A science centre runs a game for people who cannot visit in person, such as children in hospital. The remote visitor joins by video from home or the ward and drives a small robot on a dry table printed as a sea. The robot picks up foam balls with its two arms and carries them to a goal. People at the table see the visitor's face in it.

We need that robot: a tabletop telepresence robot shaped like a small submersible, with a porthole for the face. It never enters water. Children will touch it, lean on it and pick it up, and staff carry it between venues. They must be able to stop its motion without ending the call.

| Need | Target or limit |
|---|---|
| Volume | 20 a year |
| Cost | parts and materials up to €800 each; tooling up to €1,000 in all |
| Size, arms at rest | up to 400 long, 340 wide, 300 mm high |
| Mass | up to 1.8 kg |
| Driving | 0.15 to 0.25 m/s on a smooth, flat table |
| Ball | 60 mm, about 10 g; picked up from the table and raised at least 80 mm |
| Payload | 30 g at each hand |
| Face | at least 80 mm across |
| Remote view | aimed anywhere from level to 40° down |
| Running time | 1.5 h per charge |
| Charging | venue adapters, 12 to 19 V, 5.5 × 2.1 mm plug |
| Battery change | on site, one hand tool, 10 minutes |
| Handling | 50 N down on the hull; 30 N sideways on the camera; 45 N up where it is carried |
| Safety | motion stop on the robot, no restart by itself; stops within 1 s of a lost link |
| Must carry | our USB modem, 90 × 30 × 17 mm, visible and replaceable; a sign of at least 80 × 40 mm |
| Surroundings | indoors, 10 to 35 °C |

The designer's answer:

**1. What the game asks of the machine**

Three cases set the sizes: an arm held level with 30 g in the hand, braking with both hands loaded, and rough handling. The 45 N lift is 2.5 times the weight of a robot at the 1.8 kg limit (17.7 N), so it allows for a jerk.

**2. Three contacts on the table**

Two driven wheels and a ball caster always touch the table together. Four wheels would need a suspension or would lift one.

- The arms reach forward, so the caster sits under the nose at y −20 and the axle at y 52, with the battery behind it. I estimate the centre of mass at y 22, 95 mm up. With 30 g in each hand it moves forward by 0.06 × 200 / 1.66 = 7 mm, to y 15. That is 35 mm behind the caster, so it tips at 9.81 × 35 / 95 = 3.6 m/s² of braking. The controller is to ramp at 1 m/s².
- Wheels of 50 mm at 75 rpm give 0.2 m/s. Starting at 1 m/s² takes 1.9 N at the mass limit. Two gearmotors rated 0.07 N·m give 2 × 0.07 / 0.025 = 5.6 N.

**3. Hugging instead of gripping**

Each arm has two driven axes, lift and swing, and a fixed elbow that turns a sponge ball inward. The two balls press the foam ball between them.

- The longest lever from lift axis to hand is 31 + 127 = 158 mm. An arm of about 70 g, counted wholly at the hand, plus 30 g needs 0.1 × 9.81 × 0.158 = 0.155 N·m. The yoke and its servo, about 55 g, add 0.017. The servo is rated 0.2 and stalls at 0.6.
- A powered gripper on each arm loses. Another 28 g servo at the hand adds 0.043 N·m, which makes 0.215 and exceeds the rating.
- At rated torque a hand presses with 0.2 / 0.127 = 1.6 N. With friction of 0.3, two hands level with the ball's centre hold 0.9 N; 60 g weighs 0.6 N. At 21.5° below level they sit 11 mm above it, which leaves 2 × 1.6 × (0.3 × cos 11° − sin 11°) = 0.3 N: enough for the 10 g ball, but 60 g needs the hands lower.

The lift servo lies in the hull. Its yoke has a 17 mm trunnion in a 6803 bearing, so the bearing takes the radial load. It is only 5 mm wide, and the servo's shaft still shares the tilting moment. The swing servo lies in the yoke, with the arm on its horn above and a 623 bearing below. Hand loads therefore become a push and a pull across the servo.

**4. A porthole that sets the hull**

A 5 inch 16:9 panel is only about 62 mm high, too small for the face. A 7 inch one measures about 178 mm across its corners, more than the whole hull. A round 4 inch panel behind a 93 mm mask fits a hull 166 mm across.

The panel is clamped between a ring and a cradle, on foam squeezed from 3 to 2 mm. The cradle is screwed to the two shoulder plates, so face, hood and arms share one frame.

**5. A camera that looks over the hands**

A ball at the hands on the table lies about 60° below the lens. A fixed camera would put either the ball or the people at the edge of its picture. The camera therefore tilts, from 46° below level to 4° above, and its wide lens covers the rest. The servo rides inside the drum with its horn held in one ear of the hood. Even with the pod's estimated 65 g all at the lens tip, it needs 0.065 × 9.81 × 0.036 = 0.023 N·m, against 0.06 rated.

**6. Power, stop and leads**

- A 7.4 V, 4.4 Ah pack holds 32.6 Wh: 2.2 h at 15 W, before losses.
- The stop switch cuts a separate motion rail, while the computer, display and modem stay on the 5 V rail. A latch keeps motion off until it is armed again.
- A microcontroller apart from the video computer watches for commands, so a frozen call cannot keep the wheels turning.
- The swing servos' leads pass through windows in the shoulder plates and are tied inside, with slack for the full lift. The battery and switch sockets face an opening of 62 × 62 mm in the stern.

**7. Twenty a year without moulds**

One €4,000 mould would add €200 to each robot in the first year and break the tooling limit. So the shaped parts are filament prints in PETG, and standard drives and electronics are bought.

- The hull splits into hood and rear shell. The hood prints on its porthole rim and the shell on its transom, so the walls rise upright. The split also opens the hull for wiring.
- Arm halves print flat, so they bend along the layers.
- Bearing seats are bored or reamed, and the trunnions skimmed on a lathe.
- The deck is 3 mm acrylic, laser cut. It is flat and places both shoulder plates by dowels.
- Pads are cut from foam or rubber sheet. The camera's pivot screw is turned brass.
- Where two printed pegs locate a part, one enters a hole and the other a slot 0.8 mm longer, which takes up the scatter in their spacing.

**Bought parts**

- two gearmotors with encoders, four arm servos, one micro servo
- five ball bearings, the caster, two tyres, two sponge balls
- battery, computer, display, camera and lens, speaker
- switches, charge socket, modem extension lead, standoffs, inserts, screws and dowels

The controller board is made to order on four-layer FR4.

**Assembly, from the table up**

1. Fit skid, caster, wheel drives and battery strap to the base.
2. In each shoulder plate, bolt the yoke to its lift servo through the bearing. Only then screw the servo fast, so that the bearing centres it. Screw both plates to the deck.
3. Fit deck, controller and computer, then the display in its cradle.
4. Hang the camera pod in the hood and fit the hood.
5. Fit and plug in the swing servos while the hull is open behind.
6. Slide on the rear shell with mast, speaker box and sign. Connect the leads through the stern; close battery door and hatch.
7. Add caps, arms, lower links, hands and modem.

For service, the battery needs two screws below and two at the hatch. A swing servo comes out without opening the hull; a lift servo does not.

**Check against the brief**

| Target | Verdict |
|---|---|
| Volume | met: 20 a year is one robot in 2.6 weeks, and no part needs a mould |
| Cost, tooling | not costed; printing, laser cutting and standard drives serve both, but a priced parts list must come before release |
| Size at rest | met: 345 × 298 × 252 mm, or about 265 high over the loop of the speaker's lead |
| Mass | not shown: 1.6 kg is an estimate; prints, leads and bought parts are to be added up, and the robot weighed |
| Speed | met: 0.2 m/s |
| Ball | height met: the closed hands rise about 120 mm between 21.5° below level and 28.5° above; grip to be tested |
| Payload | met with the estimated arm mass: 0.17 N·m of 0.2 at the longest reach |
| Face | met: 93 mm |
| View | met: 4° above level to 46° below |
| Running time | not shown: 1.5 h at 15 W takes 22.5 of the 32.6 Wh, but computer, display, camera, speaker and modem are rated 11 W and two arms held level take about 4; driving, losses and the 6.6 V cut-off must be added |
| Charging | the socket fits; the charger's 12 to 19 V range is to be tested on the built board |
| Battery change | one 2 mm hexagon key, four screws; time to be tested |
| Handling loads | all three to be tested, first at the camera's ears and the rear shell's screw lugs; 50 N pressed more than 1.6 × 9.81 × 30 / 50 = 9 mm behind the axle, or 8 mm outside a line from the caster to either wheel, tips the robot: this isn't met until the base has low skids at the stern and at both sides of the nose, which aren't in the model yet; 30 N on the camera tips a free robot even then, so the base must be held for that test |
| Motion stop | provided by the latched rail; to be tested on the built board |
| Lost link | to be tested; half a second intended |
| Modem, sign | modem met, on top; sign not met yet: 91 × 44 mm, but the modem's cable tie crosses its face and its 19 mm corners cut into 80 × 40; the tie must move and the corners shrink to 12 mm |
| Surroundings | the materials suit 35 °C, but the heat inside the hull is to be tested; a PLA mast would soften in a hot car and could then drop the robot as it is lifted by the top box. The mast is therefore PETG, which softens near 80 °C instead of 60 °C but is less stiff. Before release the whole robot, with its battery taken out, must pass the 45 N lift when as warm as a car parked in the sun |

To settle before release:

- The arms have no brake and sink when power goes, even after a motion stop; holding them needs a brake or spring at the lift.
- Software must keep the hands off the table and the camera, because both lie within their travel; its limits must be tested before release.
- The small caster ball needs a table without steps.
- The hull is open to dust and spills.

design.py (build123d, millimetres) builds the pieces and their assembly, and ends with product, the parts list, where each made piece names the folder of its shop programs. Its other words: bodies: what moves as one, the first standing still; joins: how the copies of a body hold; joints: a tree, each at 0 in the pose drawn; flexible: thin and springy; rolls: how it runs on the floor; cables: drawn only; order: each copy with the way it comes from, and how far; show: about six seconds of the product at work; slack: loose by nature, but captive; along: threaded on before the wire is fixed; in_place: wound, tied or threaded where it sits; yearly: how many are made in a year; spec: the ratings, loads, sizes and flows of such a product; drives: what moves each axis; tools: tool points with their payload. Part 1 of 3:

FILE: design.py
"""Tabletop telepresence robot in the shape of a small submersible: two wheels, two hugging arms, a tilting camera and a porthole display."""

import functools
import math

from build123d import *


YEARLY = 20
RIGHT, LEFT = SIDES = (1, -1)  # the +x and the -x side; the bow is at -y
NAMES = {RIGHT: "right", LEFT: "left"}
X, Y, Z = Vector(1, 0, 0), Vector(0, 1, 0), Vector(0, 0, 1)

# Printed pieces and their fastenings
WALL, LEAD, BRIDGE = 2.4, 0.4, 0.4
KEY_PLAY, PLAY, SEAM_GAP = 0.2, 0.3, 0.5  # round a pushed-in key, round a bought part, and between two large prints
M3_CLEAR, M25_CLEAR, M2_CLEAR = 3.4, 2.9, 2.5
M3_COARSE = 3.6  # ISO 273 coarse, where pegs locate the piece
SLOT_TRAVEL = 0.8  # of two pegs one stands in a hole and one in a slot, which takes up the scatter of their distance
M3_HEAD_ROOM, M2_HEAD_ROOM, M3_SINK = 6.4, 4.8, 6.8
INSERT_D, INSERT_L, INSERT_SEAT, BOSS_D = 4, 5, 7, 9  # heat-set M3 inserts
PILOT_29, PILOT_22 = 2.3, 1.75  # for the 2.9 and 2.2 thread-forming screws
BIG_BEARING = (17, 19.9, 26, 5)  # 6803: bore, inner ring, outside, width
SMALL_BEARING = (3, 5.2, 10, 4)  # 623
SMALL_LIP_D, SMALL_LIP = 8.4, 1.2
GRIP = 0.03  # interference of a reamed bearing seat, and play of a reamed hub or a turned journal
PEG_D, PEG_H, POST_D = 4, 2.6, 7  # printed pegs that locate one piece on the next
DOWEL_D, DOWEL_L, DOWEL_HOLE = 3, 8, 3.1  # ISO 2338 pins, which stand as proud as a peg
DOWEL_SEAT = DOWEL_L - PEG_H
LUG, LUG_TUNNEL = (8, 5, 5), (3, 2)  # anchors for the leads' ties

# Base, measured from its underside
BASE_Z, BASE_H, FLOOR = 16, 35, 4
BASE_HALF, BASE_FRONT, BASE_LIP = 73.5, -26.5, 1.5
BASE_TAPER = [(BASE_HALF, 40, 60), (62, 100, 60), (48, 137, 12)]  # x, y, corner radius toward the stern
DECK_T = 3
DECK_SCREWS, DECK_PEGS = ([(s * 45, y) for s in SIDES] for y in (73, -21))
SHELL_SCREWS = [(s * x, y) for x, y in ((64, 18), (45, 101)) for s in SIDES]
PILLAR_D, PILLAR_ROOF = 10, 4
DECK_WINDOWS = [(0, -15, 44, 12), (14, 119, 22, 14)]  # x, y, length, width: ways for the motor and battery plugs
DECK_VENT, DECK_VENT_PITCH = (44, 6), 12
SKID_W, SKID_NOSE, SKID_TOP, SKID_CHIN = 13, -46, 7, -3
SKID_STEP, SKID_SOLE, SKID_TAIL, SKID_TENON, SKID_SCREWS = -12, -9, 9, 7, [(0, -6), (0, 4)]

# The robot stands on a ball under the nose and two wheels well aft; its centre of mass is at y 22, and at 15 with both hands loaded
CASTER_Y, AXLE_Y, TRACK = -20, 52, 114
CASTER_D, CASTER_H, CASTER_BALL, CASTER_PROUD, CASTER_STUD = 13, 10.5, 6.35, 2, 6  # miniature ball transfer unit, M3 stud
CASTER_SEAT = CASTER_H - BASE_Z

# Wheel drives, which go into the base from below
WHEEL_D, RIM_D, WHEEL_W = 50, 42, 10
RIM_BEAD, TYRE_STRETCH = 0.5, 1
HUB_D, SPOKES, SPOKE_W, RIM_T = 17, 5, 7, 3
MOTOR_W, MOTOR_H, GEARBOX_L, MOTOR_L, ENCODER_L = 12, 10, 9, 24, 7  # N20 gearmotor
SHAFT_D, SHAFT_FLAT, SHAFT_L, GEARBOX_X = 3, 1, 10, 50
NUT_AF, NUT_T, NUT_AT, SET_SCREW_L = 5.5, 2.4, 3.5, 6
AXLE_Z = WHEEL_D / 2 - BASE_Z
SADDLE_X, SADDLE_ROOF, KERB_T, BAY_X, BAY_W = 28, 3, 1, 9, 15  # the bay passes the encoder and its plug
CLAMP_T, CLAMP_PITCH, CLAMP_X = 3, 23, 44.5
CLAMP_PAD, CLAMP_GAP = (12, 10, 2.5), 2  # the clamp lands on the floor and squeezes this pad under the motor's can, clear of the open gears
CLAMP_Z = AXLE_Z - MOTOR_H / 2 - CLAMP_GAP
PAD_X = (SADDLE_X + GEARBOX_X - GEARBOX_L) / 2
CLAMP_SCREWS = [(s * CLAMP_X, AXLE_Y + e * CLAMP_PITCH / 2) for s in SIDES for e in SIDES]

# Battery: four 18650 cells
BATTERY, BATTERY_Y, FENCE_H = (74, 70, 19), 98, 6
STRAP_X, STRAP_Y, STRAP_W, STRAP_T, STRAP_SOCKET = 43, 87, 16, 5, 1
STRAP_PAD, STRAP_GAP, DOOR_T = (60, 14, 5), 3.5, 3
STRAP_Z = FLOOR + BATTERY[2] + STRAP_GAP
STRAP_SEAT = STRAP_Z + STRAP_SOCKET
STRAP_SCREWS = [(s * STRAP_X, STRAP_Y) for s in SIDES]

# Controller and computer, measured from the middle of their holes
STACK_Y, LOW_STANDOFF, HIGH_STANDOFF, PCB_T = 42, 10, 25, 1.6
STACK_PITCH = (49, 58)  # Raspberry Pi holes, M2.5
STACK_HOLES = [(s * STACK_PITCH[0] / 2, e * STACK_PITCH[1] / 2) for s in SIDES for e in SIDES]
BOARD_HALF, BOARD_FRONT, BOARD_BACK, BOARD_R, BOARD_HOLE = 45, -48, 62, 3, 2.7
SOCKET_X, MOTOR_SOCKET, STERN_SOCKET_Y = 39, (19, -41), 46  # the battery's and the hatch's sockets face the hatch
SOCKETS = {"battery": (16, STERN_SOCKET_Y), "hatch": (-13, STERN_SOCKET_Y), "computer": (SOCKET_X, 8), "tilt": (-SOCKET_X, -17), "display": (-SOCKET_X, -3),
           **{f"{NAMES[s]} {name}": (s * x, y) for s in SIDES for name, (x, y) in (("motor", MOTOR_SOCKET), ("lift", (SOCKET_X, -41)), ("swing", (SOCKET_X, -29)))}}
USB_A, USB_DEPTH, USB_GRIP = (12, 4.5), 9, (15, 7.5, 18)  # USB type A shell, and the moulding behind it
PLUG_GRIP = 0.06  # what a socket's spring fingers give
USB_FACE, USB_PORTS = 55, [(-19, 13.5), (-1, 13.5), (-19, 5), (-1, 5)]  # modem, speaker, camera, spare
HDMI_D, HDMI_DEPTH, HDMI_GRIP, HDMI_AT = (5.8, 2.2), 5, (10, 6, 16), (-6.5, -29, 3.2)  # HDMI type D

# Hull, measured from its axis
AXIS_Z = 107
DECK_TOP = BASE_Z + BASE_H + DECK_T
KEEL = DECK_TOP - AXIS_Z
HOOD_LINE = [(-68, 63), (-60, 68.5), (-50, 73.5), (-40, 77.3), (-30, 80), (-12, 82.7), (5, 83), (28, 80)]  # y, radius
NOSE_Y, SEAM_Y = HOOD_LINE[0][0], HOOD_LINE[-1][0]
PORT_R, PORT_DEPTH, CHIN_Y = 60, 5, -50
BROW = [(-24, 18.5), (SEAM_Y, 28)]  # y, z of the hood's lower edge
ARMHOLE_R, CHEEK_R = 35, 31
SLOT_W, SLOT_END = 4.4, 22
TOP_SLOTS, TOP_SLOT_Y = (-20, -10, 0, 10, 20), -3  # degrees from the top, and where they start
SIDE_SLOTS, SIDE_SLOT_Y = (-57, -49, -41, 41, 49, 57), 12
HOOD_BOLT_R, HOOD_BOLT_ANGLES = 66.5, (28, 55, 125, 152)
STERN_ROWS = [(-8, 82.5, 82.5, 2), (10, 81.5, 81, 2), (28, 78, 78, 2.1), (44, 75.5, 77.5, 2.35), (60, 70.5, 77, 2.5),
              (76, 64.5, 74, 2.5), (95, 58, 63, 2.45), (114, 52, 51, 2.5), (134, 45, 39, 2.7)]  # y, half width, height, fullness
BILGE, BILGE_FULL, STERN_WALL = 82, 3, 2  # depth and fullness of the lower half
TRANSOM_Y = STERN_ROWS[-1][0]
TONGUES, TONGUE_W, TONGUE_R, TONGUE_LAP, TONGUE_ROOT = (-30, 0, 30), 12, (73, 77), 5, 8
WELL_HALF, WELL_Y, WELL_Z = 47, 46, 45  # the recess that the mast stands in
LUG_H = 8
LEAD_SLOT, LEAD_SLOT_AT, STERN_LUG = (18, 10), (108, 14), (-14, 25)  # the slot passes the modem lead's plug
HATCH, HATCH_T, HATCH_Z, HATCH_WINDOW, HATCH_PITCH = (80, 70), 2, -14, (62, 62), 71  # two fingers reach every plug of the stern
ROCKER_CUT, ROCKERS, JACK_AT, JACK_D = (19.4, 13.2), [(17, 20), (17, 1)], (-14, -13), 8  # on the hatch

# Porthole, display and cradle
MASK_R, RING_FRONT, RING_STEP, RING_COLLAR = 46.5, -67, -62, 1.4
SCREEN_Y, SCREEN_R, SCREEN_T, SCREEN_TAB = -54, 53, 3.5, 20  # 4 inch round panel, its rim
GASKET_T, GASKET_GAP = 3, 2
CRADLE_FRONT, CRADLE_BACK, CRADLE_HALF, CRADLE_R = -41, -36, 72, 73.5
CRADLE_CHIN, CRADLE_CHIN_R, TUBE_R, TUBE_BORE = -77, 104, 61, 47
RING_BOLT_R, RING_BOLT_ANGLES, RING_CLAMP = 57, (45, 135, 225, 315), 4
CRADLE_SCREW_Z, CRADLE_DOWEL_Z = (-46, 5), -3

# Camera pod, measured from its axis with the lens toward -y
POD_Y, POD_Z, POD_R, POD_HALF, POD_GAP = -57, 83.5, 29.5, 20.5, 1.5
NOTCH_HALF = POD_HALF + POD_GAP
LENS_D, LENS_TIP, LENS_BOSS_D, LENS_BOSS_TIP, LENS_THREAD = 19, 36, 26, 32, 12  # M12 x 0.5 lens mount
BADGE_D, BADGE_BORE, BADGE_H, BADGE_ANGLE = 21, 15.5, 1, 85
NOTCH_CORNER, EAR_SLIT, EAR_SLIT_Y = 6, (4, 2), -36  # round where the notch meets the porthole; the slit behind the ear
EAR_R, EAR_T, EAR_EDGE, EAR_RECESS, EAR_DISH = 10.5, 6, 1.5, 1.6, (15, 0.6)
PIN_EAR_R, PIN_EAR_T, PIN_THREAD, PIN_PITCH, PIN_INSERT_D, PIN_KEY = 6.5, 4, 4, 0.7, 5, (2, 2.5)
PIN_L = PIN_EAR_T + POD_GAP + SMALL_BEARING[3]
PIN_JOURNAL, PIN_EDGE = SMALL_BEARING[0] - GRIP, 0.1  # a slip fit in the 623's bore, and the broken edge of the shoulder behind it
EAR_ROOT = [(-36, 72), (-47, 67)]
CAMERA, CAMERA_Y, HOLDER_TIP = (28, 25), -9, 20
MICRO, MICRO_END, MICRO_TOP, MICRO_FLANGE, MICRO_HOLES = (23, 12, 22.5), 6, -15, (-11, -8.5), (-8.5, 19.5)  # micro servo
MICRO_HORN, MICRO_HORN_X = (14, 5, 2), -24.5
LID_T, LID_BOSS, LID_SCREWS = 2, 4, [(18, 15.5), (-10, -21.5)]
MIC_PORT, MIC_PORT_AT = 3, (-14, 12)  # in the lid, for the camera's microphone
POD_EXIT, POD_EXIT_ANGLE = (14, 7), -65  # way for the leads

# Shoulders, measured from the lift axis at the yoke's face
YOKE_X, LIFT_Y, LIFT_Z = 74, -20, 92
SERVO_TAIL, SERVO_NOSE, SERVO_W, SERVO_H = 28, 10, 20, 23
HUMP_FROM, HUMP_H, SERVO_HOLES = 15, 5.5, [(-24, -6.5), (-24, 6.5)]
HORN_D, HORN_UNDER, HORN_TOP, HORN_THREAD, IDLER_BOSS = 17.5, 0.5, 2.5, 7, 1
HORN_PCD, HORN_HOLE, STUD_L = 12, 2.05, 5  # the disc horn's four M2 holes, the drilled holes that meet them, and the arm's drive studs
HORN_RING = [(HORN_PCD / 2, 0), (0, HORN_PCD / 2), (-HORN_PCD / 2, 0), (0, -HORN_PCD / 2)]
STUD_SEAT = HORN_UNDER + STUD_L + PLAY - HORN_TOP
SERVO_LEAD, SERVO_PLUG, SERVO_SOCKET = (-23, -13), (8, 4, 7), 2.5  # a socket in each side, along and below the case's top; its plug and depth
PLATE_IN, PLATE_OUT, PLATE_TOP, PLATE_LIP_D = -11, -2, 35, 23.5
PLATE_MID = (PLATE_IN + PLATE_OUT) / 2
PLATE_FEET, PLATE_DOWELS, PLATE_RECESS = (0, 13, 20), (6.5, 26.5), 0.75
PLATE_WINDOW, PLATE_WINDOW_AT, PLATE_LUG = (8, 13), (16.5, -21.5), (26, -25)  # the window passes a JST XH plug of 9.8 x 5.7
CHASSIS_SCREWS, *FOOT_ROWS = ([(s * (YOKE_X + PLATE_MID), LIFT_Y + y) for s in SIDES] for y in PLATE_FEET)
FOOT_SCREWS = [at for row in FOOT_ROWS for at in row]
FOOT_DOWELS = [(s * (YOKE_X + PLATE_MID), LIFT_Y + y) for s in SIDES for y in PLATE_DOWELS]
BEARING_X = PLATE_IN + HORN_TOP
SWING_X, SWING_Y, SWING_TOP, SERVO_SPLAY = 42.5, -31, 8, 50
YOKE_PLAN = [(0, -17), (10, -19), (23, -31), (36, -17), (36, 6), (29, 13), (0, 13)]
YOKE_TOP, YOKE_FLOOR, YOKE_KERB, YOKE_SCREW_X = 15.5, 4, 3, 1.5
BED_FLARE = -19
YOKE_BOTTOM = SWING_TOP - SERVO_H - YOKE_FLOOR
CAP_AT, CAP_R, CAP_H, CAP_FLAT, CAP_WALL = (18, 0), 24, 14.5, 16, 1.6
CAP_SCREWS, CAP_CLAMP = [(-7, -8), (-7, 8)], 6

# Arms, measured from the swing axis, heading -y
ARM_TOP, ARM_HALF_T, CORE_T, ARM_WALL, ARM_EDGE = 15, 10.5, 4, 1.6, 2
ARM_EDGE_CUT = 0.6  # the rounded edge leaves the bed at 45 degrees
ARM_ROOT_R, ARM_HALF_W, ARM_STRAIGHT, ELBOW_R = 8.5, 12, 68, 48
ARM_BEND, CORE_BEND, HAND_BEND = 74, 100, 96  # degrees round the elbow to the end of the shells, the core and the hand's centre
ARM_START, FLANGE_START, FLANGE_W, FLANGE_T, CORE_PROUD = 15, 22, 3, 3, 1
THUMB = [(0, -2), (-9, -6), (-14, -16), (-9, -26), (0, -26)]  # the pointed tab beside the root
SLIT, SLIT_BEND, SLIT_OUT = (7, 1.6), 5, 5
LINK_SCREWS, ELBOW_SCREWS, ARM_BOSS_D, SPIGOT_D = (24, 38), (22, 55), 8, 6  # along the arm, and degrees round the elbow
LINK_R, LINK_CLAMP, ARM_CLAMP, IDLER_TAP = 8, 3, 4, 7
HAND_D = 63
HAND_BORE, HAND_BORE_DEPTH, HAND_MOUTH = 25, 38, 66  # the sponge stretches over the arm, which enters it so many degrees round the elbow
CORE_TOP = ARM_TOP - ARM_HALF_T
CORE_BOTTOM = CORE_TOP - CORE_T
ARM_BOTTOM = CORE_BOTTOM - ARM_HALF_T
LINK_TOP = SWING_TOP - SERVO_H - IDLER_BOSS
LINK_BOTTOM = LINK_TOP - SMALL_BEARING[3] - SMALL_LIP

# Mast, top box and modem
BOX, BOX_R, BOX_WALL, BOX_Y, BOX_Z = (100, 30, 53), 9, 3, 48, 206.5
BOX_TOP, BOX_BOTTOM = BOX_Z + BOX[2] / 2, BOX_Z - BOX[2] / 2
BOX_SCREWS, SPEAKER_LEAD, BOX_VENTS = [(-36, -8), (36, -8)], (-34, 12), (-16, -8, 0, 8, 16)
SIGN, SIGN_R, SIGN_T, SIGN_DROP, SIGN_PAD = (91, 44), 19, 1, 1, (50, 20, 4)
SPEAKER, SPEAKER_PAD, SPEAKER_PAD_W = (84, 43, 20), (49, 41, 2), 5  # it sounds aft, through the pad's window and the box's vents
SPEAKER_BACK = BOX[1] - WALL - SPEAKER_PAD[2]
SPEAKER_FRONT = SPEAKER_BACK - SPEAKER[2]
MAST_HALF, MAST_FRONT, MAST_BACK, MAST_WALL, BACKREST_T, BACKREST_H = 46.5, 48, 94, 2, 4, 27
MAST_H = BOX_BOTTOM - AXIS_Z - WELL_Z
MAST_SCREWS, MAST_LEAD, MAST_LEAD_AT = [(s * 32, y) for y in (56, 71) for s in SIDES], (17, 8), (-7, 88)
MAST_PEGS, BOX_PEGS = ([(s * x, 63.5) for s in SIDES] for x in (20, 38))
MODEM, MODEM_X, MODEM_Y, MODEM_LID, MODEM_STEP = (90, 30, 17), -2, 63, 6, 7
SOCKET, SOCKET_GAP, SOCKET_TAIL, LEAD_D, WIRE_D = (38, 19, 14), 2, 9, 4, 1.2
TIE_X, TIE_W, TIE_T = -24, 2.5, 1

LIFT = {RIGHT: 13.5, LEFT: 13}  # above level
HEADING = {RIGHT: 9.5, LEFT: 18}  # of the arm's root, outward from straight ahead
TILT = 41  # below level
# Up and inward count positive. Below -36 the hands press on the table; raised and closed, they meet the camera pod: the controller keeps them off both.
LIFT_RANGE, SWING_RANGE, TILT_RANGE = [-40, 60], [-45, 30], [-5, 45]


def block(x, y, z, mode=Mode.ADD):
    """A box between the limits given on each axis."""
    with Locations((min(x), min(y), min(z))):
        Box(*(max(span) - min(span) for span in (x, y, z)), align=Align.MIN, mode=mode)


def both(half):
    return -half, half


def polar(radius, angle):
    return radius * math.cos(math.radians(angle)), radius * math.sin(math.radians(angle))


def seat(at, out):
    """The place of a screw, insert or ring whose +z points that way."""
    return Plane(at, z_dir=out).location


def rod(at, along, d, length, mode=Mode.ADD):
    with Locations(seat(at, along)):
        Cylinder(d / 2, length, align=(Align.CENTER, Align.CENTER, Align.MIN), mode=mode)


def hole(at, along, d, depth, lead=0):
    """A hole from its mouth inward, with a lead-in or countersink of that depth."""
    rod(at, along, d, depth, Mode.SUBTRACT)
    if lead:
        with Locations(seat(at, along)):
            Cone(d / 2 + lead, d / 2, lead, align=(Align.CENTER, Align.CENTER, Align.MIN), mode=Mode.SUBTRACT)


def slot(at, along, d, depth, lead=0):
    """A hole that is drawn out along x, with a lead-in of that depth."""
    mouth = Plane(at, x_dir=X, z_dir=along)
    with BuildSketch(mouth) as outline:
        SlotCenterToCenter(SLOT_TRAVEL, d)
    extrude(outline.sketch, depth, along, mode=Mode.SUBTRACT)
    if lead:
        with BuildSketch(mouth) as rim:
            SlotCenterToCenter(SLOT_TRAVEL, d + 2 * lead)
        extrude(rim.sketch, lead, along, taper=45, mode=Mode.SUBTRACT)


def bridged_counterbore(at, along, head_d, depth, d, length):
    """A screw's hole that opens on the bed: its step prints as two crossed bridges."""
    hole(at, along, head_d, depth)
    hole(at, along, d, length)
    with Locations(seat(Vector(at) + along * depth, along)):
        block(both((head_d + PLAY) / 2), both((d + PLAY / 2) / 2), (0, BRIDGE), Mode.SUBTRACT)
        block(both((d + PLAY / 2) / 2), both((d + PLAY / 2) / 2), (0, 2 * BRIDGE), Mode.SUBTRACT)


def insert_seat(at, along):
    hole(at, along, INSERT_D, INSERT_SEAT, LEAD)


def peg(at, along, d=PEG_D, length=PEG_H):
    """A pilot with a lead-in at its tip."""
    rod(at, along, d, length - LEAD)
    with Locations(seat(Vector(at) + along * (length - LEAD), along)):
        Cone(d / 2, d / 2 - LEAD, LEAD, align=(Align.CENTER, Align.CENTER, Align.MIN))


def tie_lug(place):
    """It stands on a wall along +z; the lead crosses its top along x."""
    with Locations(place):
        block(both(LUG[0] / 2), both(LUG[1] / 2), (0, LUG[2]))
        block(both(LUG_TUNNEL[0] / 2), both(LUG[1] / 2), (0, LUG_TUNNEL[1]), Mode.SUBTRACT)


def symmetric(points):
    """An outline that is closed by its mirror image."""
    return [*points, *((-x, y) for x, y in reversed(points))]


# ---------------------------------------------------------------- base and wheel drives

def base_plan(inset=0):
    with BuildSketch() as plan:
        Polygon(*symmetric([(BASE_HALF, BASE_FRONT), *(corner[:2] for corner in BASE_TAPER)]), align=None)
        for x, y, radius in BASE_TAPER:
            fillet([v for v in plan.vertices() if abs(abs(v.X) - x) + abs(v.Y - y) < 1e-3], radius)
        if inset:
            offset(amount=-inset)
        fillet(plan.vertices().group_by(Axis.Y)[0], 1.5)
    return plan.sketch


def make_base():
    with BuildPart() as base:
        extrude(base_plan(), BASE_H)
        extrude(Pos(0, 0, FLOOR) * base_plan(WALL), BASE_H, mode=Mode.SUBTRACT)
        block(both(BASE_HALF), (BASE_FRONT - BASE_LIP, BASE_FRONT + WALL), (0, FLOOR))
        # The weight presses each motor up into a saddle; kerbs stop the gearbox outward, and the can's round roof inward
        side, roof, back = (MOTOR_W + PLAY) / 2, AXLE_Z + MOTOR_H / 2, GEARBOX_X - GEARBOX_L - PLAY
        for x, y in CLAMP_SCREWS:
            rod((x, y, 0), Z, BOSS_D, INSERT_SEAT + 2)
        for s in SIDES:
            with Locations((0, AXLE_Y, 0)):
                block((s * SADDLE_X, s * (GEARBOX_X + KERB_T)), both(side + WALL), (0, roof + SADDLE_ROOF))
                block((s * back, s * GEARBOX_X), both(side), (0, roof), Mode.SUBTRACT)
                block((s * back, s * (GEARBOX_X + KERB_T)), both(SHAFT_D), (0, roof), Mode.SUBTRACT)
                block((s * BAY_X, s * SADDLE_X), both(BAY_W / 2), (0, FLOOR), Mode.SUBTRACT)
            with BuildSketch(Plane.YZ.offset(s * SADDLE_X)):
                with Locations((AXLE_Y, 0)):
                    with Locations((0, AXLE_Z)):
                        Circle(side)
                    Rectangle(2 * side, 2 * AXLE_Z)
                    Rectangle(2 * side, 2 * roof, mode=Mode.INTERSECT)
            extrude(amount=back - SADDLE_X, dir=s * X, mode=Mode.SUBTRACT)
            with BuildSketch(Plane.YZ.offset(s * SADDLE_X)):  # lead-in
                with Locations((AXLE_Y, 0)):
                    Polygon(*symmetric([(side + 2 * LEAD, 0), (side, 2 * LEAD)]), align=None)
            extrude(amount=GEARBOX_X - SADDLE_X, dir=s * X, mode=Mode.SUBTRACT)
        with BuildSketch():
            with Locations((0, AXLE_Y)), GridLocations(TRACK, 0, 2, 1):
                RectangleRounded(WHEEL_W + 2, WHEEL_D + 2, 1)
            with Locations((0, CASTER_Y)):  # mortise for the nose skid
                Rectangle(SKID_W + KEY_PLAY, SKID_TENON + KEY_PLAY)
        extrude(amount=FLOOR, mode=Mode.SUBTRACT)
        # Battery well, open below
        with Locations((0, BATTERY_Y, 0)):
            block(both(BATTERY[0] / 2 + WALL), both(BATTERY[1] / 2 + WALL), (FLOOR, FLOOR + FENCE_H))
            block(both(BATTERY[0] / 2 + SEAM_GAP), both(BATTERY[1] / 2 + SEAM_GAP), (0, FLOOR + FENCE_H), Mode.SUBTRACT)
        for x, y in STRAP_SCREWS:
            peg((x, y, 0), Z, BOSS_D, STRAP_SEAT)
            insert_seat((x, y, STRAP_SEAT), -Z)
            insert_seat((x, y, 0), Z)
        for x, y in DECK_SCREWS:
            rod((x, y, 0), Z, PILLAR_D, BASE_H)
            insert_seat((x, y, BASE_H), -Z)
        for x, y in DECK_PEGS:
            rod((x, y, 0), Z, POST_D + 1, BASE_H)
            peg((x, y, BASE_H), Z)
        for x, y in SHELL_SCREWS + CHASSIS_SCREWS:
            rod((x, y, 0), Z, PILLAR_D, BASE_H)
            bridged_counterbore((x, y, 0), Z, M3_HEAD_ROOM, BASE_H - PILLAR_ROOF, M3_CLEAR, BASE_H)
        for x, y in CLAMP_SCREWS:
            insert_seat((x, y, 0), Z)
        for x, y in SKID_SCREWS:
            hole((x, y, FLOOR), -Z, M3_CLEAR, FLOOR, (M3_SINK - M3_CLEAR) / 2 + PLAY)
    return base.part


def make_nose_skid():
    """It holds the ball caster, and its tenon locates it in the base's floor."""
    lip, half, top = BASE_FRONT - BASE_LIP - PLAY, SKID_TENON / 2, FLOOR - PLAY
    with BuildPart() as skid:
        with BuildSketch(Plane.YZ) as side:
            Polygon((SKID_NOSE, SKID_TOP), (SKID_NOSE, SKID_CHIN), (lip - 3, CASTER_SEAT), (SKID_STEP, CASTER_SEAT), (SKID_STEP, SKID_SOLE), (SKID_TAIL, SKID_SOLE),
                    (SKID_TAIL, 0), (lip, 0), (lip, SKID_TOP), align=None)
            fillet(side.vertices().group_by(Axis.Y)[0], 2)
            fillet(side.vertices().group_by(Axis.X)[0], 1)
        extrude(amount=SKID_W / 2, both=True)
        block(both(SKID_W / 2), (CASTER_Y - half, CASTER_Y + half), (0, top))
        chamfer(skid.edges().filter_by_position(Axis.Z, top - 0.01, top + 0.01).filter_by_position(Axis.Y, CASTER_Y - half, 0), LEAD)
        insert_seat((0, CASTER_Y, CASTER_SEAT), Z)
        for x, y in SKID_SCREWS:
            insert_seat((x, y, 0), -Z)
    return skid.part


def make_motor_clamp():
    """The same on both sides, about the axle. It shuts the motor's bay from below, and its pilot carries the pad."""
    with BuildPart() as clamp:
        with BuildSketch():
            with Locations(((BAY_X + GEARBOX_X) / 2 - 1, 0)):
                RectangleRounded(GEARBOX_X - BAY_X + 2, BAY_W + 4, 2)
            with Locations((CLAMP_X, 0)):
                SlotCenterToCenter(CLAMP_PITCH, BOSS_D + 1, rotation=90)
        extrude(amount=-CLAMP_T)
        chamfer(clamp.edges().group_by(Axis.Z)[0], LEAD)
        block((SADDLE_X, GEARBOX_X - KEY_PLAY), both(MOTOR_W / 2), (0, CLAMP_Z))
        chamfer(clamp.edges().group_by(Axis.Z)[-1], LEAD)
        with Locations((CLAMP_X, 0)), GridLocations(0, CLAMP_PITCH, 1, 2):
            Hole(M3_CLEAR / 2)
    return clamp.part


def make_wheel():
    """Its axis is z; the set screw lies along +x, in a spoke."""
    with BuildPart() as wheel:
        with BuildSketch():
            Circle(RIM_D / 2)
            Circle(RIM_D / 2 - RIM_T, mode=Mode.SUBTRACT)
            Circle(HUB_D / 2)
            with PolarLocations((RIM_D - RIM_T) / 4, SPOKES):
                Rectangle((RIM_D - RIM_T) / 2, SPOKE_W)
        extrude(amount=WHEEL_W / 2, both=True)
        chamfer(wheel.edges().filter_by(GeomType.CIRCLE).group_by(SortBy.RADIUS)[-1], 2 * LEAD)
        with BuildSketch(Plane.XZ):  # a bead bites into the stretched tyre
            Polygon((RIM_D / 2 - RIM_BEAD, -2 * RIM_BEAD), (RIM_D / 2 + RIM_BEAD, 0), (RIM_D / 2 - RIM_BEAD, 2 * RIM_BEAD), align=None)
        revolve(axis=Axis.Z)
        hole((0, 0, -WHEEL_W / 2), Z, SHAFT_D + GRIP, WHEEL_W, LEAD)
        hole((0, 0, 0), X, M3_CLEAR, RIM_D)
        block((NUT_AT - PLAY, NUT_AT + NUT_T), both((NUT_AF + PLAY) / 2), (-NUT_AF * 0.6, WHEEL_W), Mode.SUBTRACT)
    return wheel.part


def make_tyre():
    with BuildPart() as tyre:
        Cylinder(WHEEL_D / 2, WHEEL_W)
        fillet(tyre.edges().filter_by(GeomType.CIRCLE), 1.5)
        Hole((RIM_D - TYRE_STRETCH) / 2)
    return tyre.part


def make_gearmotor():
    """The shaft leaves along +z from the gearbox's face; +x is up."""
    with BuildPart() as motor:
        block(both(MOTOR_H / 2), both(MOTOR_W / 2), (-GEARBOX_L, 0))
        with BuildSketch(Plane.XY.offset(-GEARBOX_L)):
            Circle(MOTOR_W / 2)
            Rectangle(MOTOR_H, MOTOR_W, mode=Mode.INTERSECT)
        extrude(amount=GEARBOX_L - MOTOR_L)
        rod((0, 0, 0), Z, 4, 0.7)
        block((-MOTOR_H / 2, 13), both(7), (-MOTOR_L - 1.5, -MOTOR_L))  # encoder board
        rod((0, 0, -MOTOR_L), -Z, 9, ENCODER_L - 2)  # magnet wheel
        block((7, 12), both(7), (-MOTOR_L - ENCODER_L, -MOTOR_L))  # six-pin socket
        hole((0, 0, 0.7), -Z, SHAFT_D + 0.06, GEARBOX_L)
    return motor.part


def make_gearmotor_shaft():
    with BuildPart() as shaft:
        rod((0, 0, 1 - GEARBOX_L), Z, SHAFT_D, GEARBOX_L - 1 + SHAFT_L)
        block((SHAFT_FLAT, SHAFT_D), both(SHAFT_D), (2, SHAFT_L), Mode.SUBTRACT)
    return shaft.part


def make_caster_cup():
    """Its shoulder is at z = 0. The ball runs on a bed of small ones."""
    with BuildPart() as cup:
        rod((0, 0, 0), -Z, CASTER_D, CASTER_H - CASTER_PROUD)
        chamfer(cup.edges().sort_by(Axis.Z)[0], 2)
        rod((0, 0, 0), Z, 3, CASTER_STUD)
        with Locations((0, 0, CASTER_BALL / 2 - CASTER_H)):
            Sphere(CASTER_BALL / 2 + GRIP, mode=Mode.SUBTRACT)
    return cup.part


def make_caster_ball():
    with BuildPart() as ball:
        Sphere(CASTER_BALL / 2)
    return ball.part


def make_battery():
    with BuildPart() as pack:
        block(both(BATTERY[0] / 2), both(BATTERY[1] / 2), (0, BATTERY[2]))
        fillet(pack.edges().filter_by(Axis.Y), 8)
    return pack.part


def make_battery_strap():
    """Its sockets, one round and one long, drop over the base's two bosses."""
    with BuildPart() as strap:
        with BuildSketch():
            RectangleRounded(2 * STRAP_X + BOSS_D + 5, STRAP_W, 5)
        extrude(amount=STRAP_T)
        chamfer(strap.edges().group_by(Axis.Z)[-1], LEAD)
        for (x, _), cut in zip(STRAP_SCREWS, (hole, slot)):
            cut((x, 0, 0), Z, BOSS_D + PLAY, STRAP_SOCKET)
            cut((x, 0, 0), Z, M3_CLEAR, STRAP_T)
    return strap.part


def make_battery_door():
    """It closes the well from below, and presses the pack against the strap's pad."""
    with BuildPart() as door:
        with BuildSketch():
            with Locations((0, BATTERY_Y)):
                Rectangle(*BATTERY[:2])
            with Locations((0, STRAP_Y)):
                RectangleRounded(2 * STRAP_X + BOSS_D + 1, 2 * STRAP_W, 5)
        extrude(amount=-DOOR_T)
        chamfer(door.edges().group_by(Axis.Z)[0], LEAD)
        with Locations((0, BATTERY_Y, 0)):
            block(both(BATTERY[0] / 2), both(BATTERY[1] / 2), (0, FLOOR))
        chamfer(door.edges().group_by(Axis.Z)[-1], 2 * LEAD)
        for x, y in STRAP_SCREWS:
            hole((x, y, 0), -Z, M3_CLEAR, DOOR_T)
    return door.part


def soft_pad(length, width, thickness):
    with BuildPart() as pad:
        with BuildSketch():
            RectangleRounded(length, width, 3)
        extrude(amount=thickness)
    return pad.part


def make_motor_pad():
    return soft_pad(*CLAMP_PAD)


def make_battery_pad():
    return soft_pad(*STRAP_PAD)


# ---------------------------------------------------------------- deck and electronics

def make_deck():
    with BuildPart() as deck:
        with BuildSketch():
            add(base_plan())
            with Locations(*DECK_SCREWS, *SHELL_SCREWS, *CHASSIS_SCREWS, *FOOT_SCREWS):
                Circle(M3_CLEAR / 2, mode=Mode.SUBTRACT)
            with Locations(DECK_PEGS[0]):
                Circle((PEG_D + KEY_PLAY) / 2, mode=Mode.SUBTRACT)
            with Locations(DECK_PEGS[1]):
                SlotCenterToCenter(SLOT_TRAVEL, PEG_D + KEY_PLAY, mode=Mode.SUBTRACT)
            with Locations(*FOOT_DOWELS):
                Circle(DOWEL_HOLE / 2, mode=Mode.SUBTRACT)
            for x, y, length, width in DECK_WINDOWS:
                with Locations((x, y)):
                    RectangleRounded(length, width, 3, mode=Mode.SUBTRACT)
            with Locations((0, STACK_Y)):
                with Locations(*STACK_HOLES):
                    Circle(M25_CLEAR / 2, mode=Mode.SUBTRACT)
                with GridLocations(0, DECK_VENT_PITCH, 1, 4):
                    SlotOverall(*DECK_VENT, mode=Mode.SUBTRACT)
        extrude(amount=DECK_T)
    return deck.part


def make_controller_board():
    with BuildPart() as board:
        with BuildSketch():
            with Locations((0, (BOARD_FRONT + BOARD_BACK) / 2)):
                RectangleRounded(2 * BOARD_HALF, BOARD_BACK - BOARD_FRONT, BOARD_R)
            with Locations(*STACK_HOLES):
                Circle(BOARD_HOLE / 2, mode=Mode.SUBTRACT)
        extrude(amount=PCB_T)
    return board.part


def make_standoff(length, stud=0):
    with BuildPart() as standoff:
        with BuildSketch():
            RegularPolygon(2.5, 6, major_radius=False)
        extrude(amount=length)
        hole((0, 0, length), -Z, 2.5, 7 if stud else length)
        if stud:
            rod((0, 0, 0), -Z, 2.5, stud)
    return standoff.part


def make_computer():
    """Raspberry Pi 4, its USB ports toward +x."""
    with BuildPart() as computer:
        with BuildSketch():
            with Locations((10, 0)):
                RectangleRounded(85, 56, 3)
            with GridLocations(STACK_PITCH[1], STACK_PITCH[0], 2, 2):
                Circle(BOARD_HOLE / 2, mode=Mode.SUBTRACT)
        extrude(amount=PCB_T)
        for y in {y for y, _ in USB_PORTS}:
            block((USB_FACE - 17, USB_FACE), (y - 7, y + 7), (PCB_T, 17.5))
        for y, z in USB_PORTS:
            block((USB_FACE - USB_DEPTH, USB_FACE), (y - USB_A[0] / 2, y + USB_A[0] / 2), (z - USB_A[1] / 2, z + USB_A[1] / 2), Mode.SUBTRACT)
        block((USB_FACE - 21, USB_FACE), (10, 26), (PCB_T, 15))  # network socket
        block(both(25.4), (22, 27), (PCB_T, 10))  # 40-pin header
        x, y, z = HDMI_AT
        for socket in (x - 15, x, x + 13.5):
            block((socket - 4, socket + 4), (y, y + 7.5), (PCB_T, 5))
        block((x - HDMI_D[0] / 2, x + HDMI_D[0] / 2), (y, y + HDMI_DEPTH), (z - HDMI_D[1] / 2, z + HDMI_D[1] / 2), Mode.SUBTRACT)
        block((-13, 7), (-6, 14), (PCB_T, 6))  # processor and finned heat sink
        with Locations((-3, 4, 9)), GridLocations(0, 3.8, 1, 6):
            Box(20, 1, 6)
    return computer.part


def make_plug(shell, depth, grip):
    """The shell points along -z from the socket's face."""
    with BuildPart() as plug:
        block(both(grip[0] / 2), both(grip[1] / 2), (0, grip[2]))
        fillet(plug.edges().filter_by(Axis.Z), 2)
        block(both(shell[0] / 2), both((shell[1] + PLUG_GRIP) / 2), (-depth, 0))
    return plug.part


# ---------------------------------------------------------------- hull

ARMHOLE = (LIFT_Y, LIFT_Z - AXIS_Z)
HOOD_SCREWS = [polar(HOOD_BOLT_R, angle) for angle in HOOD_BOLT_ANGLES]
RING_SCREWS = [polar(RING_BOLT_R, angle) for angle in RING_BOLT_ANGLES]
CRADLE_SCREWS = [(s * (YOKE_X + PLATE_MID), z) for s in SIDES for z in CRADLE_SCREW_Z]
CRADLE_DOWELS = [(s * (YOKE_X + PLATE_MID), CRADLE_DOWEL_Z) for s in SIDES]
HATCH_SCREWS = [(s * HATCH_PITCH / 2, HATCH_Z) for s in SIDES]
STERN_ANCHOR = Plane((STERN_LUG[0], TRANSOM_Y - WALL, STERN_LUG[1]), x_dir=X, z_dir=-Y).location
FAR = 150  # a cut that runs out of the hull


def inset_rows(rows, wall, columns):
    """The rows of the room behind a wall of even thickness."""
    inner = []
    for k, row in enumerate(rows):
        before, after = rows[max(k - 1, 0)], rows[min(k + 1, len(rows) - 1)]
        inner.append([size - wall * math.hypot(1, (after[i] - before[i]) / (after[0] - before[0])) * (i in columns) for i, size in enumerate(row)])
    return inner


def hood_body(wall=0):
    line = [(y, -radius) for y, radius in inset_rows(HOOD_LINE, wall, (1,))]
    with BuildPart() as body:
        with BuildSketch(Plane.YZ):
            with BuildLine():
                Spline(line)
                Polyline(line[0], (NOSE_Y, 0), (SEAM_Y, 0), line[-1])
            make_face()
        revolve(axis=Axis.Y)
    return body.part


def ear_outline(radius):
    with BuildSketch() as ear:
        with BuildLine():
            CenterArc((POD_Y, POD_Z), radius, 0, 360)
            Line(*EAR_ROOT)
        make_hull()
    return ear.sketch


def make_hood():
    outside = hood_body()
    with BuildPart() as room:
        add(hood_body(WALL))
        block(both(FAR), (NOSE_Y, NOSE_Y + PORT_DEPTH), both(FAR), Mode.SUBTRACT)
        for x, z in HOOD_SCREWS:
            hole((x, CRADLE_FRONT, z), -Y, BOSS_D, CRADLE_FRONT - NOSE_Y)
    with BuildPart() as ear:
        extrude(Plane.YZ.offset(-NOTCH_HALF) * ear_outline(EAR_R), EAR_T, -X)
        fillet(ear.edges().group_by(Axis.X)[0], EAR_EDGE)
    with BuildPart() as hood:
        add(outside)
        add(ear.part)
        extrude(Plane.YZ.offset(NOTCH_HALF) * ear_outline(PIN_EAR_R), PIN_EAR_T, X)
        add(room.part, mode=Mode.SUBTRACT)
        hole((0, NOSE_Y, 0), Y, 2 * PORT_R, PORT_DEPTH, LEAD)
        # Open below and behind the shoulders
        with BuildSketch(Plane.YZ):
            Polygon((CHIN_Y, -FAR), (SEAM_Y, -FAR), BROW[1], BROW[0], (CHIN_Y, ARMHOLE[1]), align=None)
            with Locations(ARMHOLE):
                Circle(ARMHOLE_R)
        extrude(amount=FAR, both=True, mode=Mode.SUBTRACT)
        # Notch for the camera pod, which comes in along its line of sight
        sight = Location((0, POD_Y, POD_Z), (TILT, 0, 0))
        with BuildSketch(Plane.YZ):
            with Locations(Location((POD_Y, POD_Z), TILT) * Pos(-POD_R / 2, 0)):
                SlotCenterToCenter(POD_R, 2 * (POD_R + POD_GAP))
        extrude(amount=NOTCH_HALF, both=True, mode=Mode.SUBTRACT)
        with Locations(sight):
            block((MICRO_HORN_X, -NOTCH_HALF), (-2 * EAR_R, (MICRO_HORN[0] + PLAY) / 2), both((MICRO_HORN[1] + PLAY) / 2), Mode.SUBTRACT)
        hole((-NOTCH_HALF - EAR_T, POD_Y, POD_Z), X, *EAR_DISH)
        hole((-NOTCH_HALF - EAR_T, POD_Y, POD_Z), X, M2_HEAD_ROOM, EAR_RECESS)
        hole((-NOTCH_HALF - EAR_T, POD_Y, POD_Z), X, M2_CLEAR, EAR_T)
        hole((NOTCH_HALF + PIN_EAR_T, POD_Y, POD_Z), -X, PIN_INSERT_D, PIN_EAR_T, LEAD)
        with BuildSketch(Plane.XZ.offset(-NOSE_Y)) as keyhole:
            Circle(PORT_R - LEAD)
            Rectangle(2 * (NOTCH_HALF - LEAD), POD_Z, align=(Align.CENTER, Align.MIN))
            fillet([v for v in keyhole.vertices() if abs(v.X) < NOTCH_HALF and 0 < v.Y < PORT_R], NOTCH_CORNER)
        extrude(amount=-2 * PORT_DEPTH, mode=Mode.SUBTRACT)
        block((-NOTCH_HALF - EAR_SLIT[0], 0), (EAR_SLIT_Y, EAR_SLIT_Y + EAR_SLIT[1]), (PORT_R, FAR), Mode.SUBTRACT)
        # Vents
        for angles, start in ((TOP_SLOTS, TOP_SLOT_Y), (SIDE_SLOTS, SIDE_SLOT_Y)):
            with Locations(*(Rot(0, angle, 0) for angle in angles)):
                block(both(SLOT_W / 2), (start, SLOT_END), (PORT_R, FAR), Mode.SUBTRACT)
        for x, z in HOOD_SCREWS:
            insert_seat((x, CRADLE_FRONT, z), -Y)
    return hood.part


def stern_section(y, half_width, height, full, depth):
    points = []
    for k in range(32):
        across, up = polar(1, k * 360 / 32 - 90)
        high, power = (height, full) if up >= 0 else (depth, BILGE_FULL)
        radius = (abs(across / half_width) ** power + abs(up / high) ** power) ** (-1 / power)
        points.append((radius * across, y, radius * up))
    return Face(Wire([Edge.make_spline(points, periodic=True, parameters=list(range(33)))]))


def stern_sections(wall=0):
    return [stern_section(*row, BILGE - wall) for row in inset_rows(STERN_ROWS, wall, (1, 2))]


def make_rear_shell():
    cheek, inside_transom = LIFT_Y + CHEEK_R, TRANSOM_Y - WALL
    with BuildPart() as room:
        loft(stern_sections(STERN_WALL))
        block(both(FAR), (inside_transom, FAR), both(FAR), Mode.SUBTRACT)
        block(both(WELL_HALF + STERN_WALL), (WELL_Y - STERN_WALL, FAR), (WELL_Z - WALL, FAR), Mode.SUBTRACT)
        for x, y in SHELL_SCREWS:
            with BuildSketch(Plane.XY.offset(KEEL - 1)):
                with Locations((x + math.copysign(BOSS_D, x), y)):
                    SlotCenterToCenter(2 * BOSS_D, BOSS_D)
            extrude(amount=LUG_H + 1, mode=Mode.SUBTRACT)
        # Each tongue grows from a pad that is solid with the wall, and ramped for printing
        for angle in TONGUES:
            with BuildSketch(Plane.YZ.rotated((0, angle, 0))):
                Polygon((SEAM_Y - TONGUE_LAP, TONGUE_R[0]), (SEAM_Y + TONGUE_ROOT, TONGUE_R[0]), (SEAM_Y + 3 * TONGUE_ROOT, TONGUE_R[0] + 2 * TONGUE_ROOT),
                        (SEAM_Y - TONGUE_LAP, TONGUE_R[0] + 2 * TONGUE_ROOT), align=None)
            extrude(amount=TONGUE_W / 2, both=True, mode=Mode.SUBTRACT)
    with BuildPart() as shell:
        loft(stern_sections())
        add(room.part, mode=Mode.SUBTRACT)
        block(both(WELL_HALF), (WELL_Y, FAR), (WELL_Z, FAR), Mode.SUBTRACT)
        # Cheeks under the hood's edge, round the shoulders and down to the deck
        with BuildSketch(Plane.YZ):
            Polygon((-FAR, -FAR), (FAR, -FAR), (FAR, KEEL), (cheek, KEEL), (cheek, ARMHOLE[1]), (BROW[0][0], BROW[0][1] - SEAM_GAP),
                    (SEAM_Y + SEAM_GAP, BROW[1][1] - SEAM_GAP), (SEAM_Y + SEAM_GAP, FAR), (-FAR, FAR), align=None)
            with Locations(ARMHOLE):
                Circle(CHEEK_R)
        extrude(amount=FAR, both=True, mode=Mode.SUBTRACT)
        (low, high), tip, root = TONGUE_R, SEAM_Y - TONGUE_LAP, SEAM_Y + SEAM_GAP
        for angle in TONGUES:
            with BuildSketch(Plane.YZ.rotated((0, angle, 0))):
                Polygon((tip, low), (root, low), (root, high), (tip + 4 * LEAD, high), (tip, high - 2 * LEAD), align=None)
            extrude(amount=TONGUE_W / 2, both=True)
        for x, y in MAST_PEGS:
            peg((x, y, WELL_Z), Z)
        for x, y in SHELL_SCREWS:
            insert_seat((x, y, KEEL), Z)
        for x, y in MAST_SCREWS:
            rod((x, y, WELL_Z), -Z, BOSS_D, LUG_H + 1)
            insert_seat((x, y, WELL_Z), -Z)
        for x, z in HATCH_SCREWS:
            rod((x, TRANSOM_Y, z), -Y, BOSS_D, LUG_H + 1)
            insert_seat((x, TRANSOM_Y, z), -Y)
        tie_lug(STERN_ANCHOR)
        with BuildSketch(Plane.XZ.offset(-TRANSOM_Y)):
            with Locations((0, HATCH_Z)):
                RectangleRounded(*HATCH_WINDOW, 4)
        extrude(amount=WALL, mode=Mode.SUBTRACT)
        with BuildSketch(Plane.XY.offset(WELL_Z)):
            with Locations(MAST_LEAD_AT):
                RectangleRounded(*MAST_LEAD, 2)
        extrude(amount=-WALL, mode=Mode.SUBTRACT)
        with BuildSketch(Plane.YZ):
            with Locations(LEAD_SLOT_AT):
                SlotOverall(*LEAD_SLOT, rotation=90)
        extrude(amount=-FAR, mode=Mode.SUBTRACT)
    return shell.part


def make_stern_hatch():
    """z points out of the stern, y up."""
    with BuildPart() as hatch:
        with BuildSketch():
            RectangleRounded(*HATCH, 9)
        extrude(amount=HATCH_T)
        chamfer(hatch.edges().group_by(Axis.Z)[-1], LEAD)
        # A rim locates it in the transom
        with BuildSketch():
            RectangleRounded(HATCH_WINDOW[0] - 2 * SEAM_GAP, HATCH_WINDOW[1] - 2 * SEAM_GAP, 4)
            offset(amount=-1.2, mode=Mode.SUBTRACT)
        extrude(amount=-WALL)
        with BuildSketch():
            with Locations(*ROCKERS):
                Rectangle(*ROCKER_CUT)
            with Locations(JACK_AT):
                Circle(JACK_D / 2 + PLAY)
            with GridLocations(HATCH_PITCH, 0, 2, 1):
                Circle(M3_CLEAR / 2)
        extrude(amount=HATCH_T, mode=Mode.SUBTRACT)
    return hatch.part


def make_rocker_switch():
    with BuildPart() as switch:
        block(both(10.5), both(7.5), (0, 2))
        block(both(9.5), both(6.35), (-11, 0))
        with BuildSketch(Plane.XZ):
            Polygon((-8, 2), (8, 2), (8, 5), (-8, 2.3), align=None)
        extrude(amount=5, both=True)
        with BuildSketch(Plane.XZ):  # spring latches behind the panel
            Polygon(*symmetric([(9.5, -8), (10.1, -HATCH_T)]), align=None)
        extrude(amount=2, both=True)
        with Locations((0, 0, -14)), GridLocations(7, 0, 2, 1):
            Box(0.8, 4.8, 6.2)
    return switch.part


def make_charge_socket():
    with BuildPart() as socket:
        rod((0, 0, 0), Z, 10, 2)
        rod((0, 0, 0), -Z, JACK_D, 8)
        rod((0, 0, -8), -Z, 6.5, 5)
        hole((0, 0, 2), -Z, 5.6, 9)  # takes a 5.5 x 2.1 barrel plug
        rod((0, 0, -7), Z, 2, 7.5)
    return socket.part


# ---------------------------------------------------------------- porthole

def pod_way():
    block(both(NOTCH_HALF), both(FAR), (POD_Z - POD_R - POD_GAP, FAR), Mode.SUBTRACT)

def make_porthole_ring():
    outer = PORT_R - SEAM_GAP
    collar = outer - RING_COLLAR
    with BuildPart() as ring:
        with BuildSketch():
            Polygon((MASK_R, SCREEN_Y), (MASK_R, SCREEN_Y - 1.5), (collar - 4, RING_STEP), (collar, RING_STEP), (collar, RING_FRONT),
                    (outer - LEAD, RING_FRONT), (outer, RING_FRONT + LEAD), (outer, SCREEN_Y), align=None)
        revolve(axis=Axis.Y)
        pod_way()
        for x, z in RING_SCREWS:
            hole((x, SCREEN_Y, z), -Y, PILOT_22, 6.5)
    return ring.part


def make_display_cradle():
    shelf = SCREEN_Y + SCREEN_T + GASKET_GAP
    with BuildPart() as cradle:
        with BuildSketch(Plane.XZ.offset(-CRADLE_BACK)):
            with Locations((0, CRADLE_CHIN + CRADLE_CHIN_R)):
                Circle(CRADLE_CHIN_R)
            with Locations((0, CRADLE_SCREW_Z[1] + BOSS_D - FAR / 2)):
                Rectangle(2 * CRADLE_HALF, FAR, mode=Mode.INTERSECT)
            Circle(CRADLE_R)
            Rectangle(2 * CRADLE_HALF, 2 * FAR, mode=Mode.INTERSECT)
        extrude(amount=CRADLE_BACK - CRADLE_FRONT)
        rod((0, CRADLE_FRONT, 0), -Y, 2 * TUBE_R, CRADLE_FRONT - SCREEN_Y)
        hole((0, SCREEN_Y, 0), Y, 2 * TUBE_BORE, CRADLE_BACK - SCREEN_Y)
        hole((0, SCREEN_Y, 0), Y, 2 * (SCREEN_R + SEAM_GAP), shelf - SCREEN_Y, LEAD)
        block(both(SCREEN_TAB / 2 + SEAM_GAP), (SCREEN_Y, shelf), (-SCREEN_R - 3.5, 0), Mode.SUBTRACT)
        pod_way()
        block(both(NOTCH_HALF - 5), (SCREEN_Y, shelf), (0, FAR), Mode.SUBTRACT)
        with BuildSketch():  # way for the pod's leads, its roof sloped for printing
            Polygon(*symmetric([(POD_EXIT[0] / 2 + 3, CRADLE_BACK), (POD_EXIT[0] / 2 + 3, shelf + WALL + 6), (POD_EXIT[0] / 2 - 3, shelf + WALL)]), align=None)
        extrude(amount=FAR, dir=Z, mode=Mode.SUBTRACT)
        for x, z in RING_SCREWS:
            bridged_counterbore((x, CRADLE_BACK, z), -Y, M2_HEAD_ROOM, CRADLE_BACK - SCREEN_Y - RING_CLAMP, M2_CLEAR, CRADLE_BACK - SCREEN_Y)
        for x, z in HOOD_SCREWS + CRADLE_SCREWS:
            hole((x, CRADLE_FRONT, z), Y, M3_CLEAR, CRADLE_BACK - CRADLE_FRONT)
        for x, z in CRADLE_DOWELS:
            hole((x, CRADLE_BACK, z), -Y, DOWEL_D + KEY_PLAY, CRADLE_BACK - CRADLE_FRONT, LEAD)
    return cradle.part


def make_display():
    """The glass is at y = 0, the driver board behind it."""
    with BuildPart() as display:
        rod((0, 0, 0), Y, 2 * SCREEN_R, SCREEN_T)
        block(both(SCREEN_TAB / 2), (0, SCREEN_T), (-SCREEN_R - 2.5, 0))
        block(both(30), (SCREEN_T, SCREEN_T + 4), both(30))
        block((-29, -14), (SCREEN_T + 4, SCREEN_T + 14), (24, 30))  # HDMI socket
        block((-22, -14), (SCREEN_T + 4, SCREEN_T + 11), (-25, -19))  # 5 V socket
    return display.part


def make_display_gasket():
    with BuildPart() as gasket:
        with BuildSketch():
            Circle(SCREEN_R - 0.5)
            Circle(TUBE_BORE, mode=Mode.SUBTRACT)
        extrude(amount=GASKET_T)
    return gasket.part


# ---------------------------------------------------------------- camera pod

POD_ROOM = POD_R - 2
LID_SEAT = POD_HALF - LID_BOSS


def make_camera_drum():
    with BuildPart() as badge:
        with Locations(Rot(-BADGE_ANGLE, 0, 0)):
            rod((0, 0, 0), -Y, BADGE_D, 2 * POD_R)
            hole((0, 0, 0), -Y, BADGE_BORE, 2 * POD_R)
        rod((-POD_HALF, 0, 0), X, 2 * (POD_R + BADGE_H), 2 * POD_HALF, Mode.INTERSECT)
    inside = WALL - POD_HALF
    with BuildPart() as drum:
        rod((0, 0, 0), -Y, LENS_BOSS_D, LENS_BOSS_TIP)
        fillet(drum.edges().sort_by(Axis.Y)[0], 2.5)
        rod((-POD_HALF, 0, 0), X, 2 * POD_R, 2 * POD_HALF)
        chamfer(drum.edges().group_by(Axis.X)[0], LEAD)
        add(badge.part)
        hole((POD_HALF, 0, 0), -X, 2 * POD_ROOM, POD_HALF - inside, LEAD)
        hole((0, 0, 0), -Y, LENS_D + 2 * PLAY, LENS_BOSS_TIP)
        # Grooved ribs for the camera board, and posts for the lid
        with BuildSketch(Plane.YZ.offset(inside)):
            with Locations((CAMERA_Y - PCB_T / 2, 0)):
                Rectangle(PCB_T + 3.6, 2 * POD_R)
                Rectangle(POD_R, CAMERA[1] - 3, mode=Mode.SUBTRACT)
            with Locations(*LID_SCREWS):
                Circle(4)
            Circle(POD_ROOM + 1, mode=Mode.INTERSECT)
        extrude(amount=LID_SEAT - inside)
        block((-CAMERA[0] / 2, POD_HALF), (CAMERA_Y + PLAY / 2, CAMERA_Y - PCB_T - PLAY / 2), both((CAMERA[1] + PLAY) / 2), Mode.SUBTRACT)
        with BuildSketch():  # lead-in of the grooves
            with Locations(Location((LID_SEAT, CAMERA_Y - PCB_T / 2), 90)):
                Polygon(*symmetric([((PCB_T + PLAY) / 2 + LEAD, 0), ((PCB_T + PLAY) / 2, 2 * LEAD)]), align=None)
        extrude(amount=(CAMERA[1] + PLAY) / 2, both=True, mode=Mode.SUBTRACT)
        for y, z in LID_SCREWS:
            hole((LID_SEAT, y, z), -X, PILOT_22, 9)
        # Posts under the servo's flanges
        for z, end in zip(MICRO_HOLES, (-MICRO_END - PLAY, MICRO[0] - MICRO_END + PLAY)):
            block((inside, MICRO_FLANGE[0]), both(4), (end, z + math.copysign(3.5, z)))
            hole((MICRO_FLANGE[0], 0, z), -X, PILOT_22, 8)
        hole((-POD_HALF, 0, 0), X, MICRO_HORN[0] + 1, WALL)
        with BuildSketch(Plane(origin=(0, *polar(POD_R - 5, POD_EXIT_ANGLE)), x_dir=X, z_dir=(0, *polar(1, POD_EXIT_ANGLE)))):
            SlotOverall(*POD_EXIT)
        extrude(amount=POD_R, mode=Mode.SUBTRACT)
    return drum.part


def make_drum_lid():
    """The bearing goes in from outside, and is shut in between the lip and the hood's ear."""
    bearing = POD_HALF - SMALL_LIP - SMALL_BEARING[3]
    with BuildPart() as lid:
        rod((POD_HALF, 0, 0), -X, 2 * (POD_ROOM - PLAY), LID_T)
        rod((bearing, 0, 0), X, SMALL_BEARING[2] + 5, POD_HALF - bearing)
        with BuildSketch(Plane.YZ.offset(LID_SEAT)):
            with Locations(*LID_SCREWS):
                Circle(4)
            Circle(POD_ROOM - PLAY, mode=Mode.INTERSECT)
        extrude(amount=LID_BOSS)
        hole((POD_HALF, 0, 0), -X, SMALL_BEARING[2] - GRIP, SMALL_BEARING[3], LEAD)
        hole((bearing + SMALL_LIP, 0, 0), -X, SMALL_LIP_D, SMALL_LIP, SEAM_GAP)
        for y, z in LID_SCREWS:
            hole((POD_HALF, y, z), -X, M2_HEAD_ROOM, LID_T)
            hole((POD_HALF, y, z), -X, M2_CLEAR, LID_BOSS)
        hole((POD_HALF, *MIC_PORT_AT), -X, MIC_PORT, LID_T)
    return lid.part


def make_tilt_pin():
    """A pivot screw with its journal's end at z = 0. As it is screwed in, the journal slides into the bearing until the shoulder meets the inner ring
    and takes up the pod's end play. It is not tightened, which would load the bearing: the thread locker keeps it set."""
    journal, length = PIN_JOURNAL / 2, SMALL_BEARING[3]
    with BuildPart() as pin:
        with BuildSketch(Plane.XZ):
            Polygon((0, 0), (journal - PLAY, 0), (journal, PLAY), (journal, length), (PIN_THREAD / 2 - PIN_EDGE, length), (PIN_THREAD / 2, length + PIN_EDGE),
                    (PIN_THREAD / 2, PIN_L - PLAY), (PIN_THREAD / 2 - PLAY, PIN_L), (0, PIN_L), align=None)
        revolve(axis=Axis.Z)
        with BuildSketch(Plane.XY.offset(PIN_L)):  # for a 2 mm hexagon key
            RegularPolygon(PIN_KEY[0] / 2, 6, major_radius=False)
        extrude(amount=-PIN_KEY[1], mode=Mode.SUBTRACT)
        hole((0, 0, PIN_L), -Z, PIN_KEY[0] - 0.1, PIN_KEY[1] + 1)
    return pin.part


def make_camera():
    with BuildPart() as camera:
        block(both(CAMERA[0] / 2), (CAMERA_Y, CAMERA_Y - PCB_T), both(CAMERA[1] / 2))
        rod((0, CAMERA_Y, 0), -Y, LENS_THREAD + 3, HOLDER_TIP + CAMERA_Y)
        hole((0, -HOLDER_TIP, 0), Y, LENS_THREAD, 8.5)
        block((9, 13), (CAMERA_Y, CAMERA_Y + 2.5), (-10, -4))  # USB lead's socket
    return camera.part


def make_lens():
    with BuildPart() as lens:
        with BuildSketch():
            with BuildLine():
                face = Polyline((0, 7 - HOLDER_TIP), (LENS_THREAD / 2, 7 - HOLDER_TIP), (LENS_THREAD / 2, -HOLDER_TIP), (LENS_D / 2, -HOLDER_TIP),
                                (LENS_D / 2, 1 - LENS_TIP), (LENS_D / 2 - 1, -LENS_TIP), (LENS_THREAD / 2, -LENS_TIP), (LENS_THREAD / 2 - 1, 1.5 - LENS_TIP))
                RadiusArc(face @ 1, (0, 0.5 - LENS_TIP), 13)
                Line((0, 0.5 - LENS_TIP), face @ 0)
            make_face()
        revolve(axis=Axis.Y)
    return lens.part


def make_tilt_servo():
    span = (-MICRO_END, MICRO[0] - MICRO_END)
    with BuildPart() as servo:
        block((MICRO_TOP, MICRO_TOP + MICRO[2]), both(MICRO[1] / 2), span)
        block(MICRO_FLANGE, both(MICRO[1] / 2), (MICRO_HOLES[0] - 2.2, MICRO_HOLES[1] + 2.2))
        rod((MICRO_TOP, 0, 0), -X, 11.5, 4)
        hole((MICRO_TOP - 4, 0, 0), X, 4.86, 5)
        for z in MICRO_HOLES:
            hole((MICRO_FLANGE[0], 0, z), X, 2.3, MICRO_FLANGE[1] - MICRO_FLANGE[0])
    return servo.part


def make_tilt_horn():
    with BuildPart() as horn:
        with BuildSketch(Plane.YZ.offset(MICRO_HORN_X)):
            SlotOverall(*MICRO_HORN[:2])
        extrude(amount=MICRO_HORN[2])
        rod((MICRO_HORN_X, 0, 0), X, 4.8, MICRO_TOP + 1 - MICRO_HORN_X)
        hole((MICRO_HORN_X, 0, 0), X, 2, 6)
    return horn.part


# ---------------------------------------------------------------- shoulders

SERVO_IN_YOKE = Location((SWING_X, SWING_Y, SWING_TOP), (0, 0, SERVO_SPLAY - 90))
